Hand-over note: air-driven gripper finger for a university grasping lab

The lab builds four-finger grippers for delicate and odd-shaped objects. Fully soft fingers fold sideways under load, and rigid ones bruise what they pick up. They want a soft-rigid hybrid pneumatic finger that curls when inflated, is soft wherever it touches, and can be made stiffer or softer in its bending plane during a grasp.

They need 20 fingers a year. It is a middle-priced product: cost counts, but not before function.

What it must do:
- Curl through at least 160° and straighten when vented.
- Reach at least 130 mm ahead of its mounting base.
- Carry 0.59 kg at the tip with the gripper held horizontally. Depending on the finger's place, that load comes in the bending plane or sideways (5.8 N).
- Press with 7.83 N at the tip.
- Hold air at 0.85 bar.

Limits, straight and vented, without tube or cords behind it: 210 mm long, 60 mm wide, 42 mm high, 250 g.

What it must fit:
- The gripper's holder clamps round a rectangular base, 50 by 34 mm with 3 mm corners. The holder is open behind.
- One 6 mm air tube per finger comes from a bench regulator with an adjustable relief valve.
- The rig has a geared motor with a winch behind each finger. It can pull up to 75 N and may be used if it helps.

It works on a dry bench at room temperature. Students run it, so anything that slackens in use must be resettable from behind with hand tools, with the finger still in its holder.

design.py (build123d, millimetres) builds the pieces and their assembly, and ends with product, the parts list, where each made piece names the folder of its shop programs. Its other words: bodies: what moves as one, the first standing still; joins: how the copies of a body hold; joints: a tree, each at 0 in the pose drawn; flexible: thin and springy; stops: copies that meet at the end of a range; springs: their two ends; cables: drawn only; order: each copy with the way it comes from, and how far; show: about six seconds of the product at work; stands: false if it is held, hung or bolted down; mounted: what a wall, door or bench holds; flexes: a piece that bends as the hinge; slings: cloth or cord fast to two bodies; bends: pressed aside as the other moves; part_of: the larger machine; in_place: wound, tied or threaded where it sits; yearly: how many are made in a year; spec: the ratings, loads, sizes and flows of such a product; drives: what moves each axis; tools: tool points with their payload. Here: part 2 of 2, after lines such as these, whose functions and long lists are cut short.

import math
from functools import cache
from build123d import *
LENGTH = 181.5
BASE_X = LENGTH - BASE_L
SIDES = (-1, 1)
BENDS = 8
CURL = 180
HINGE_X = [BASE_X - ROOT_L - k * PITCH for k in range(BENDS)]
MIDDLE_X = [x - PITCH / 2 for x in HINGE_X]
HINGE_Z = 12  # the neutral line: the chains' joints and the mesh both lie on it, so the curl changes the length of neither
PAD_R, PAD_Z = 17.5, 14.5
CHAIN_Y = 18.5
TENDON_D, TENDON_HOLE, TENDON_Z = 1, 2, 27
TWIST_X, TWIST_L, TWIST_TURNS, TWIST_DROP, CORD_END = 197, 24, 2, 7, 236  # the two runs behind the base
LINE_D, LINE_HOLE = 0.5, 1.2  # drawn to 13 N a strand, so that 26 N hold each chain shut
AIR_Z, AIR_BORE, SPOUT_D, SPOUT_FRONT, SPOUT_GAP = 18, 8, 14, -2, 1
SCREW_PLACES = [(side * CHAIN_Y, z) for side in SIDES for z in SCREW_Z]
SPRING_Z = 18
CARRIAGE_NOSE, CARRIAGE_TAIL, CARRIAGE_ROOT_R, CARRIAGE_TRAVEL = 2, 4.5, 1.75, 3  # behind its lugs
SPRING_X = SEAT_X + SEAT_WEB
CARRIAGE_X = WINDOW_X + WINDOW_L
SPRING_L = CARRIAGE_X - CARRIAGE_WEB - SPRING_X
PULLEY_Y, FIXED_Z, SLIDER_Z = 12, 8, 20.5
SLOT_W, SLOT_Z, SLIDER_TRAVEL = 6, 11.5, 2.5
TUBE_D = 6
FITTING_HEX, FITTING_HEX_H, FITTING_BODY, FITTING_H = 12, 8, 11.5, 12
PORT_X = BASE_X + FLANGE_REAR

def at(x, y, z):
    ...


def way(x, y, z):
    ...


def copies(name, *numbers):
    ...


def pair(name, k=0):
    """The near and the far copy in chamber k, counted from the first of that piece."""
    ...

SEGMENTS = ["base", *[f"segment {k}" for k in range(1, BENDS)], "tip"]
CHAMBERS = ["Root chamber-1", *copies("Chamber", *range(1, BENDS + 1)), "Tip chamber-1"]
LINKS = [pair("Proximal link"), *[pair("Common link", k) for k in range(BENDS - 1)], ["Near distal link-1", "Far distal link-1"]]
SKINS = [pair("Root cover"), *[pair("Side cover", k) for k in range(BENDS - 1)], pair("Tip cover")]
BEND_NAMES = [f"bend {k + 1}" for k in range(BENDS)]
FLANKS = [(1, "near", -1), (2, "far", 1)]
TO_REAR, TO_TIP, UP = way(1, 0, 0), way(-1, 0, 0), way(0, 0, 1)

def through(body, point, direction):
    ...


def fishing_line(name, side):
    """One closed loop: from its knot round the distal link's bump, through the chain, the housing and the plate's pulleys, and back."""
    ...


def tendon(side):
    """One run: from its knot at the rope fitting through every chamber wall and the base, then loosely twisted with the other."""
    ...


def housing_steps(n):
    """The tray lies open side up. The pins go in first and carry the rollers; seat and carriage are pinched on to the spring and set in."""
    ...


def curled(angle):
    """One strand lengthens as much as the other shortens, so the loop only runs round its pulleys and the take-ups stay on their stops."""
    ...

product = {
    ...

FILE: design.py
    "joins": [
        *[["Root chamber-1", insert, "overmould"] for insert in ("Connector-1", "Mesh-1")],
        *[[knot, "Rope fitting-1", "tie"] for knot in pair("Tendon knot")],
        *[[block, "Back plate-1", "rests"] for block in pair("Spacer block")],
        *[[f"Insert-{k + 1}", LINKS[-1][k // 2], "press"] for k in range(4)],  # knurled and melted in
        # Bonded with uncured silicone of the body's own kind: the castings warm; covers and pad cold, since the PLA links are in by then.
        *[[a, b, "glue"] for a, b in zip(CHAMBERS, CHAMBERS[1:])],
        # The covers' edges are bonded to each other too, and the soaked mesh in every casting's slot; only its ends are listed
        *[[skin, silicone, "glue"] for k, skins in enumerate(SKINS) for skin in skins for silicone in CHAMBERS[max(k, 1):k + 2]],
        ["Mesh-1", CHAMBERS[-1], "glue"],
        ["Tip pad-1", CHAMBERS[-1], "glue"],
        *[[f"Roller pin-{3 * n - k}", f"{side}-{n}", "press"] for n, _, _ in FLANKS for k in range(3) for side in ("Housing", "Housing lid")],
        # The pulleys' pins are fixed with cyanoacrylate before the pulleys go on
        *[[f"Pulley pin-{2 * n - 1}", "Back plate-1", "glue"] for n, _, _ in FLANKS],
        *[[f"Pulley pin-{2 * n}", f"Slider-{n}", "glue"] for n, _, _ in FLANKS],
    ],
    "joints": [
        *[{"name": name, "type": "hinge", "on": SEGMENTS[k], "moves": SEGMENTS[k + 1], "at": at(HINGE_X[k], 0, HINGE_Z), "axis": [0, -1, 0],
           "range": [0, CURL / BENDS], "flexes": CHAMBERS[k + 1]} for k, name in enumerate(BEND_NAMES)],
        *[{"name": f"{name} take-up", "type": "slide", "on": "base", "moves": f"{name} carriage", "at": at(BASE_X + CARRIAGE_X, side * CHAIN_Y, SPRING_Z),
           "axis": TO_TIP, "range": [0, CARRIAGE_TRAVEL]} for _, name, side in FLANKS],
        *[{"name": f"{name} tensioner", "type": "slide", "on": "base", "moves": f"{name} slider", "at": at(LENGTH, side * PULLEY_Y, SLIDER_Z),
           "axis": UP, "range": [0, SLIDER_TRAVEL]} for _, name, side in FLANKS],
    ],
    "stops": [stop for n, name, _ in FLANKS for stop in (
        {"joint": f"{name} take-up", "at": 0, "between": [f"Carriage-{n}", f"Housing-{n}"]},
        {"joint": f"{name} take-up", "at": CARRIAGE_TRAVEL, "between": [f"Carriage-{n}", f"Spring seat-{n}"]},
        {"joint": f"{name} tensioner", "at": 0, "between": [f"Slider-{n}", f"Spacer block-{n}"]},
        {"joint": f"{name} tensioner", "at": SLIDER_TRAVEL, "between": [f"Slider-{n}", "Back plate-1"]})],
    "springs": [{"copy": f"Spring-{n}", "from": ["base", at(BASE_X + SPRING_X, side * CHAIN_Y, SPRING_Z)],
                 "to": [f"{name} carriage", at(BASE_X + SPRING_X + SPRING_L, side * CHAIN_Y, SPRING_Z)]} for n, name, side in FLANKS],
    "slings": [["Mesh-1", "base", "tip"]],  # it bends with the floor and never hangs free
    "bends": [["Mesh-1", silicone] for silicone in CHAMBERS[2:-1]],  # the castings between base and tip carry it round
    # One air supply and one tendon work all eight bends together, not each by itself
    "drives": [{"joint": name, "by": CHAMBERS[k + 1:k + 3], "rated": 0.42, "peak": 0.81, "speed": 25} for k, name in enumerate(BEND_NAMES)],
    "tools": [{"on": "Tip pad-1", "at": at(PAD_R, 0, PAD_Z - PAD_R), "payload_kg": 0.59}],  # four fingers lift 2.36 kg
    # Supply: air from a bench regulator with a relief valve, through the 6 mm tube, the fitting and the connector to all nine chambers.
    # The relief valve is set to 65 kPa, which the walls bear at any curl: a lost grasp stretches the roofs 2.5 times, and they tear at 4.6.
    # It is never set higher in use until a burst test shows that reinforced walls bear 85 kPa; tests that need more are run behind a screen.
    # For a payload with the gripping side down it is set lower, so that the air gives at most 0.34 N m against the tendon.
    # The tendon goes to the rig's geared motor (24 V, 1 N m). The bench's stop vents the air and cuts that motor.
    # The finger itself has no wire, board or sensor.
    "cables": [
        *[{"d": TENDON_D, "finish": "#dcc08a fabric", "through": tendon(side)} for side in SIDES],
        *[{"d": LINE_D, "finish": "#e8e0c0 plastic", "through": fishing_line(name, side)} for _, name, side in FLANKS],
        {"d": TUBE_D, "finish": "clear", "through": [through("base", (PORT_X + FITTING_H, 0, AIR_Z), (1, 0, 0)),
                                                    through("base", (CORD_END, 0, AIR_Z - 3), (1, 0, -0.1))]},
    ],
    # Each line is laid into its housing before the lid goes on, and threaded through plate and links. Once it lies round the plate's
    # pulleys it is drawn up until the carriage stirs, clamped and knotted. The tendon is drawn in before the side covers go on.
    "order": [
        {"put": ["Connector-1"]},
        *[{"put": [name], "from": TO_TIP, "travel": 25} for name in (CHAMBERS[0], "Mesh-1")],  # cast together, not pushed on
        # The mesh is held taut by its free end. Each casting is threaded on to it, wet, and pushed home; the end is trimmed at the nose.
        *[{"put": [silicone], "from": TO_TIP, "travel": 145} for silicone in CHAMBERS[1:]],
        *[step for n, name, side in FLANKS for step in (
            {"group": f"{name} housing", "steps": housing_steps(n)},
            {"put": [f"@{name} housing"], "from": TO_REAR, "travel": 35},
            *[{"put": [links[n - 1]], "from": [0, side, 0], "travel": 15} for links in LINKS[:-1]],
            {"group": f"{name} anchor", "steps": [{"put": [LINKS[-1][n - 1]]}, {"put": pair("Insert", n - 1), "from": [0, side, 0], "travel": 6}]},
            {"put": [f"@{name} anchor"], "from": [0, side, 0], "travel": 15})],
        {"put": ["Air fitting-1", "Release collar-1"], "from": TO_REAR, "travel": 45},
        {"group": "plate", "steps": [{"put": ["Back plate-1"]}, {"put": pair("Slider"), "from": TO_TIP, "travel": 15},
                                     {"put": copies("Pulley pin", 1, 2, 3, 4), "from": TO_REAR, "travel": 15}]},
        {"put": ["@plate"], "from": TO_REAR, "travel": 70},
        *[{"put": [f"Nut-{k + 1}"], "from": way(0, 0, z - AIR_Z), "travel": 10} for k, (_, z) in enumerate(SCREW_PLACES)],
        {"put": copies("Base screw", 1, 2, 3, 4), "from": TO_REAR, "travel": 100},
        *[step for n, name, _ in FLANKS for step in (
            {"put": pair("Plate pulley", n - 1), "from": TO_REAR, "travel": 95},
            {"put": [f"Spacer block-{n}"], "from": TO_REAR, "travel": 80},
            {"put": [f"{name.title()} plate cover-1"], "from": TO_REAR, "travel": 105},
            {"put": pair("Cover screw", n - 1), "from": TO_REAR, "travel": 120})],
        *[{"put": pair("Set screw", n - 1), "from": [0, side, 0], "travel": 20} for n, _, side in FLANKS],
        *[{"put": [skins[n - 1]], "from": [0, side, 0], "travel": 45} for n, _, side in FLANKS for skins in SKINS],
        {"put": ["Rope fitting-1"], "from": TO_TIP, "travel": 75},
        {"put": copies("Tendon knot", 1, 2, 3), "in_place": "tied"},
        {"put": ["Tip pad-1"], "from": TO_TIP, "travel": 95},
    ],
    "show": [{"move": curled(CURL / 2), "seconds": 1.5}, {"move": curled(CURL), "seconds": 1.5},
             {"move": curled(CURL), "seconds": 0.5}, {"move": curled(0), "seconds": 2.5}],
    "stands": False,
    "mounted": ["Back plate-1"],  # the gripper's holder clamps it round plate and flange
    "part_of": "four-finger gripper",
    "spec": {
        "grams": 200,
        "loads": [{"on": "Tip pad-1", "newtons": 7.83, "way": UP}, {"on": "Tip pad-1", "newtons": 5.8, "way": [0, 1, 0]},
                  {"on": "Rope fitting-1", "newtons": 75, "way": TO_REAR}, {"in": "Connector-1", "bar": 0.85}],
        "flows": [{"of": "air", "bar": 0.85, "in": at(PORT_X + FITTING_H, 0, AIR_Z), "out": at(MIDDLE_X[-1], 0, AIR_Z), "bore": 4}],
    },
}
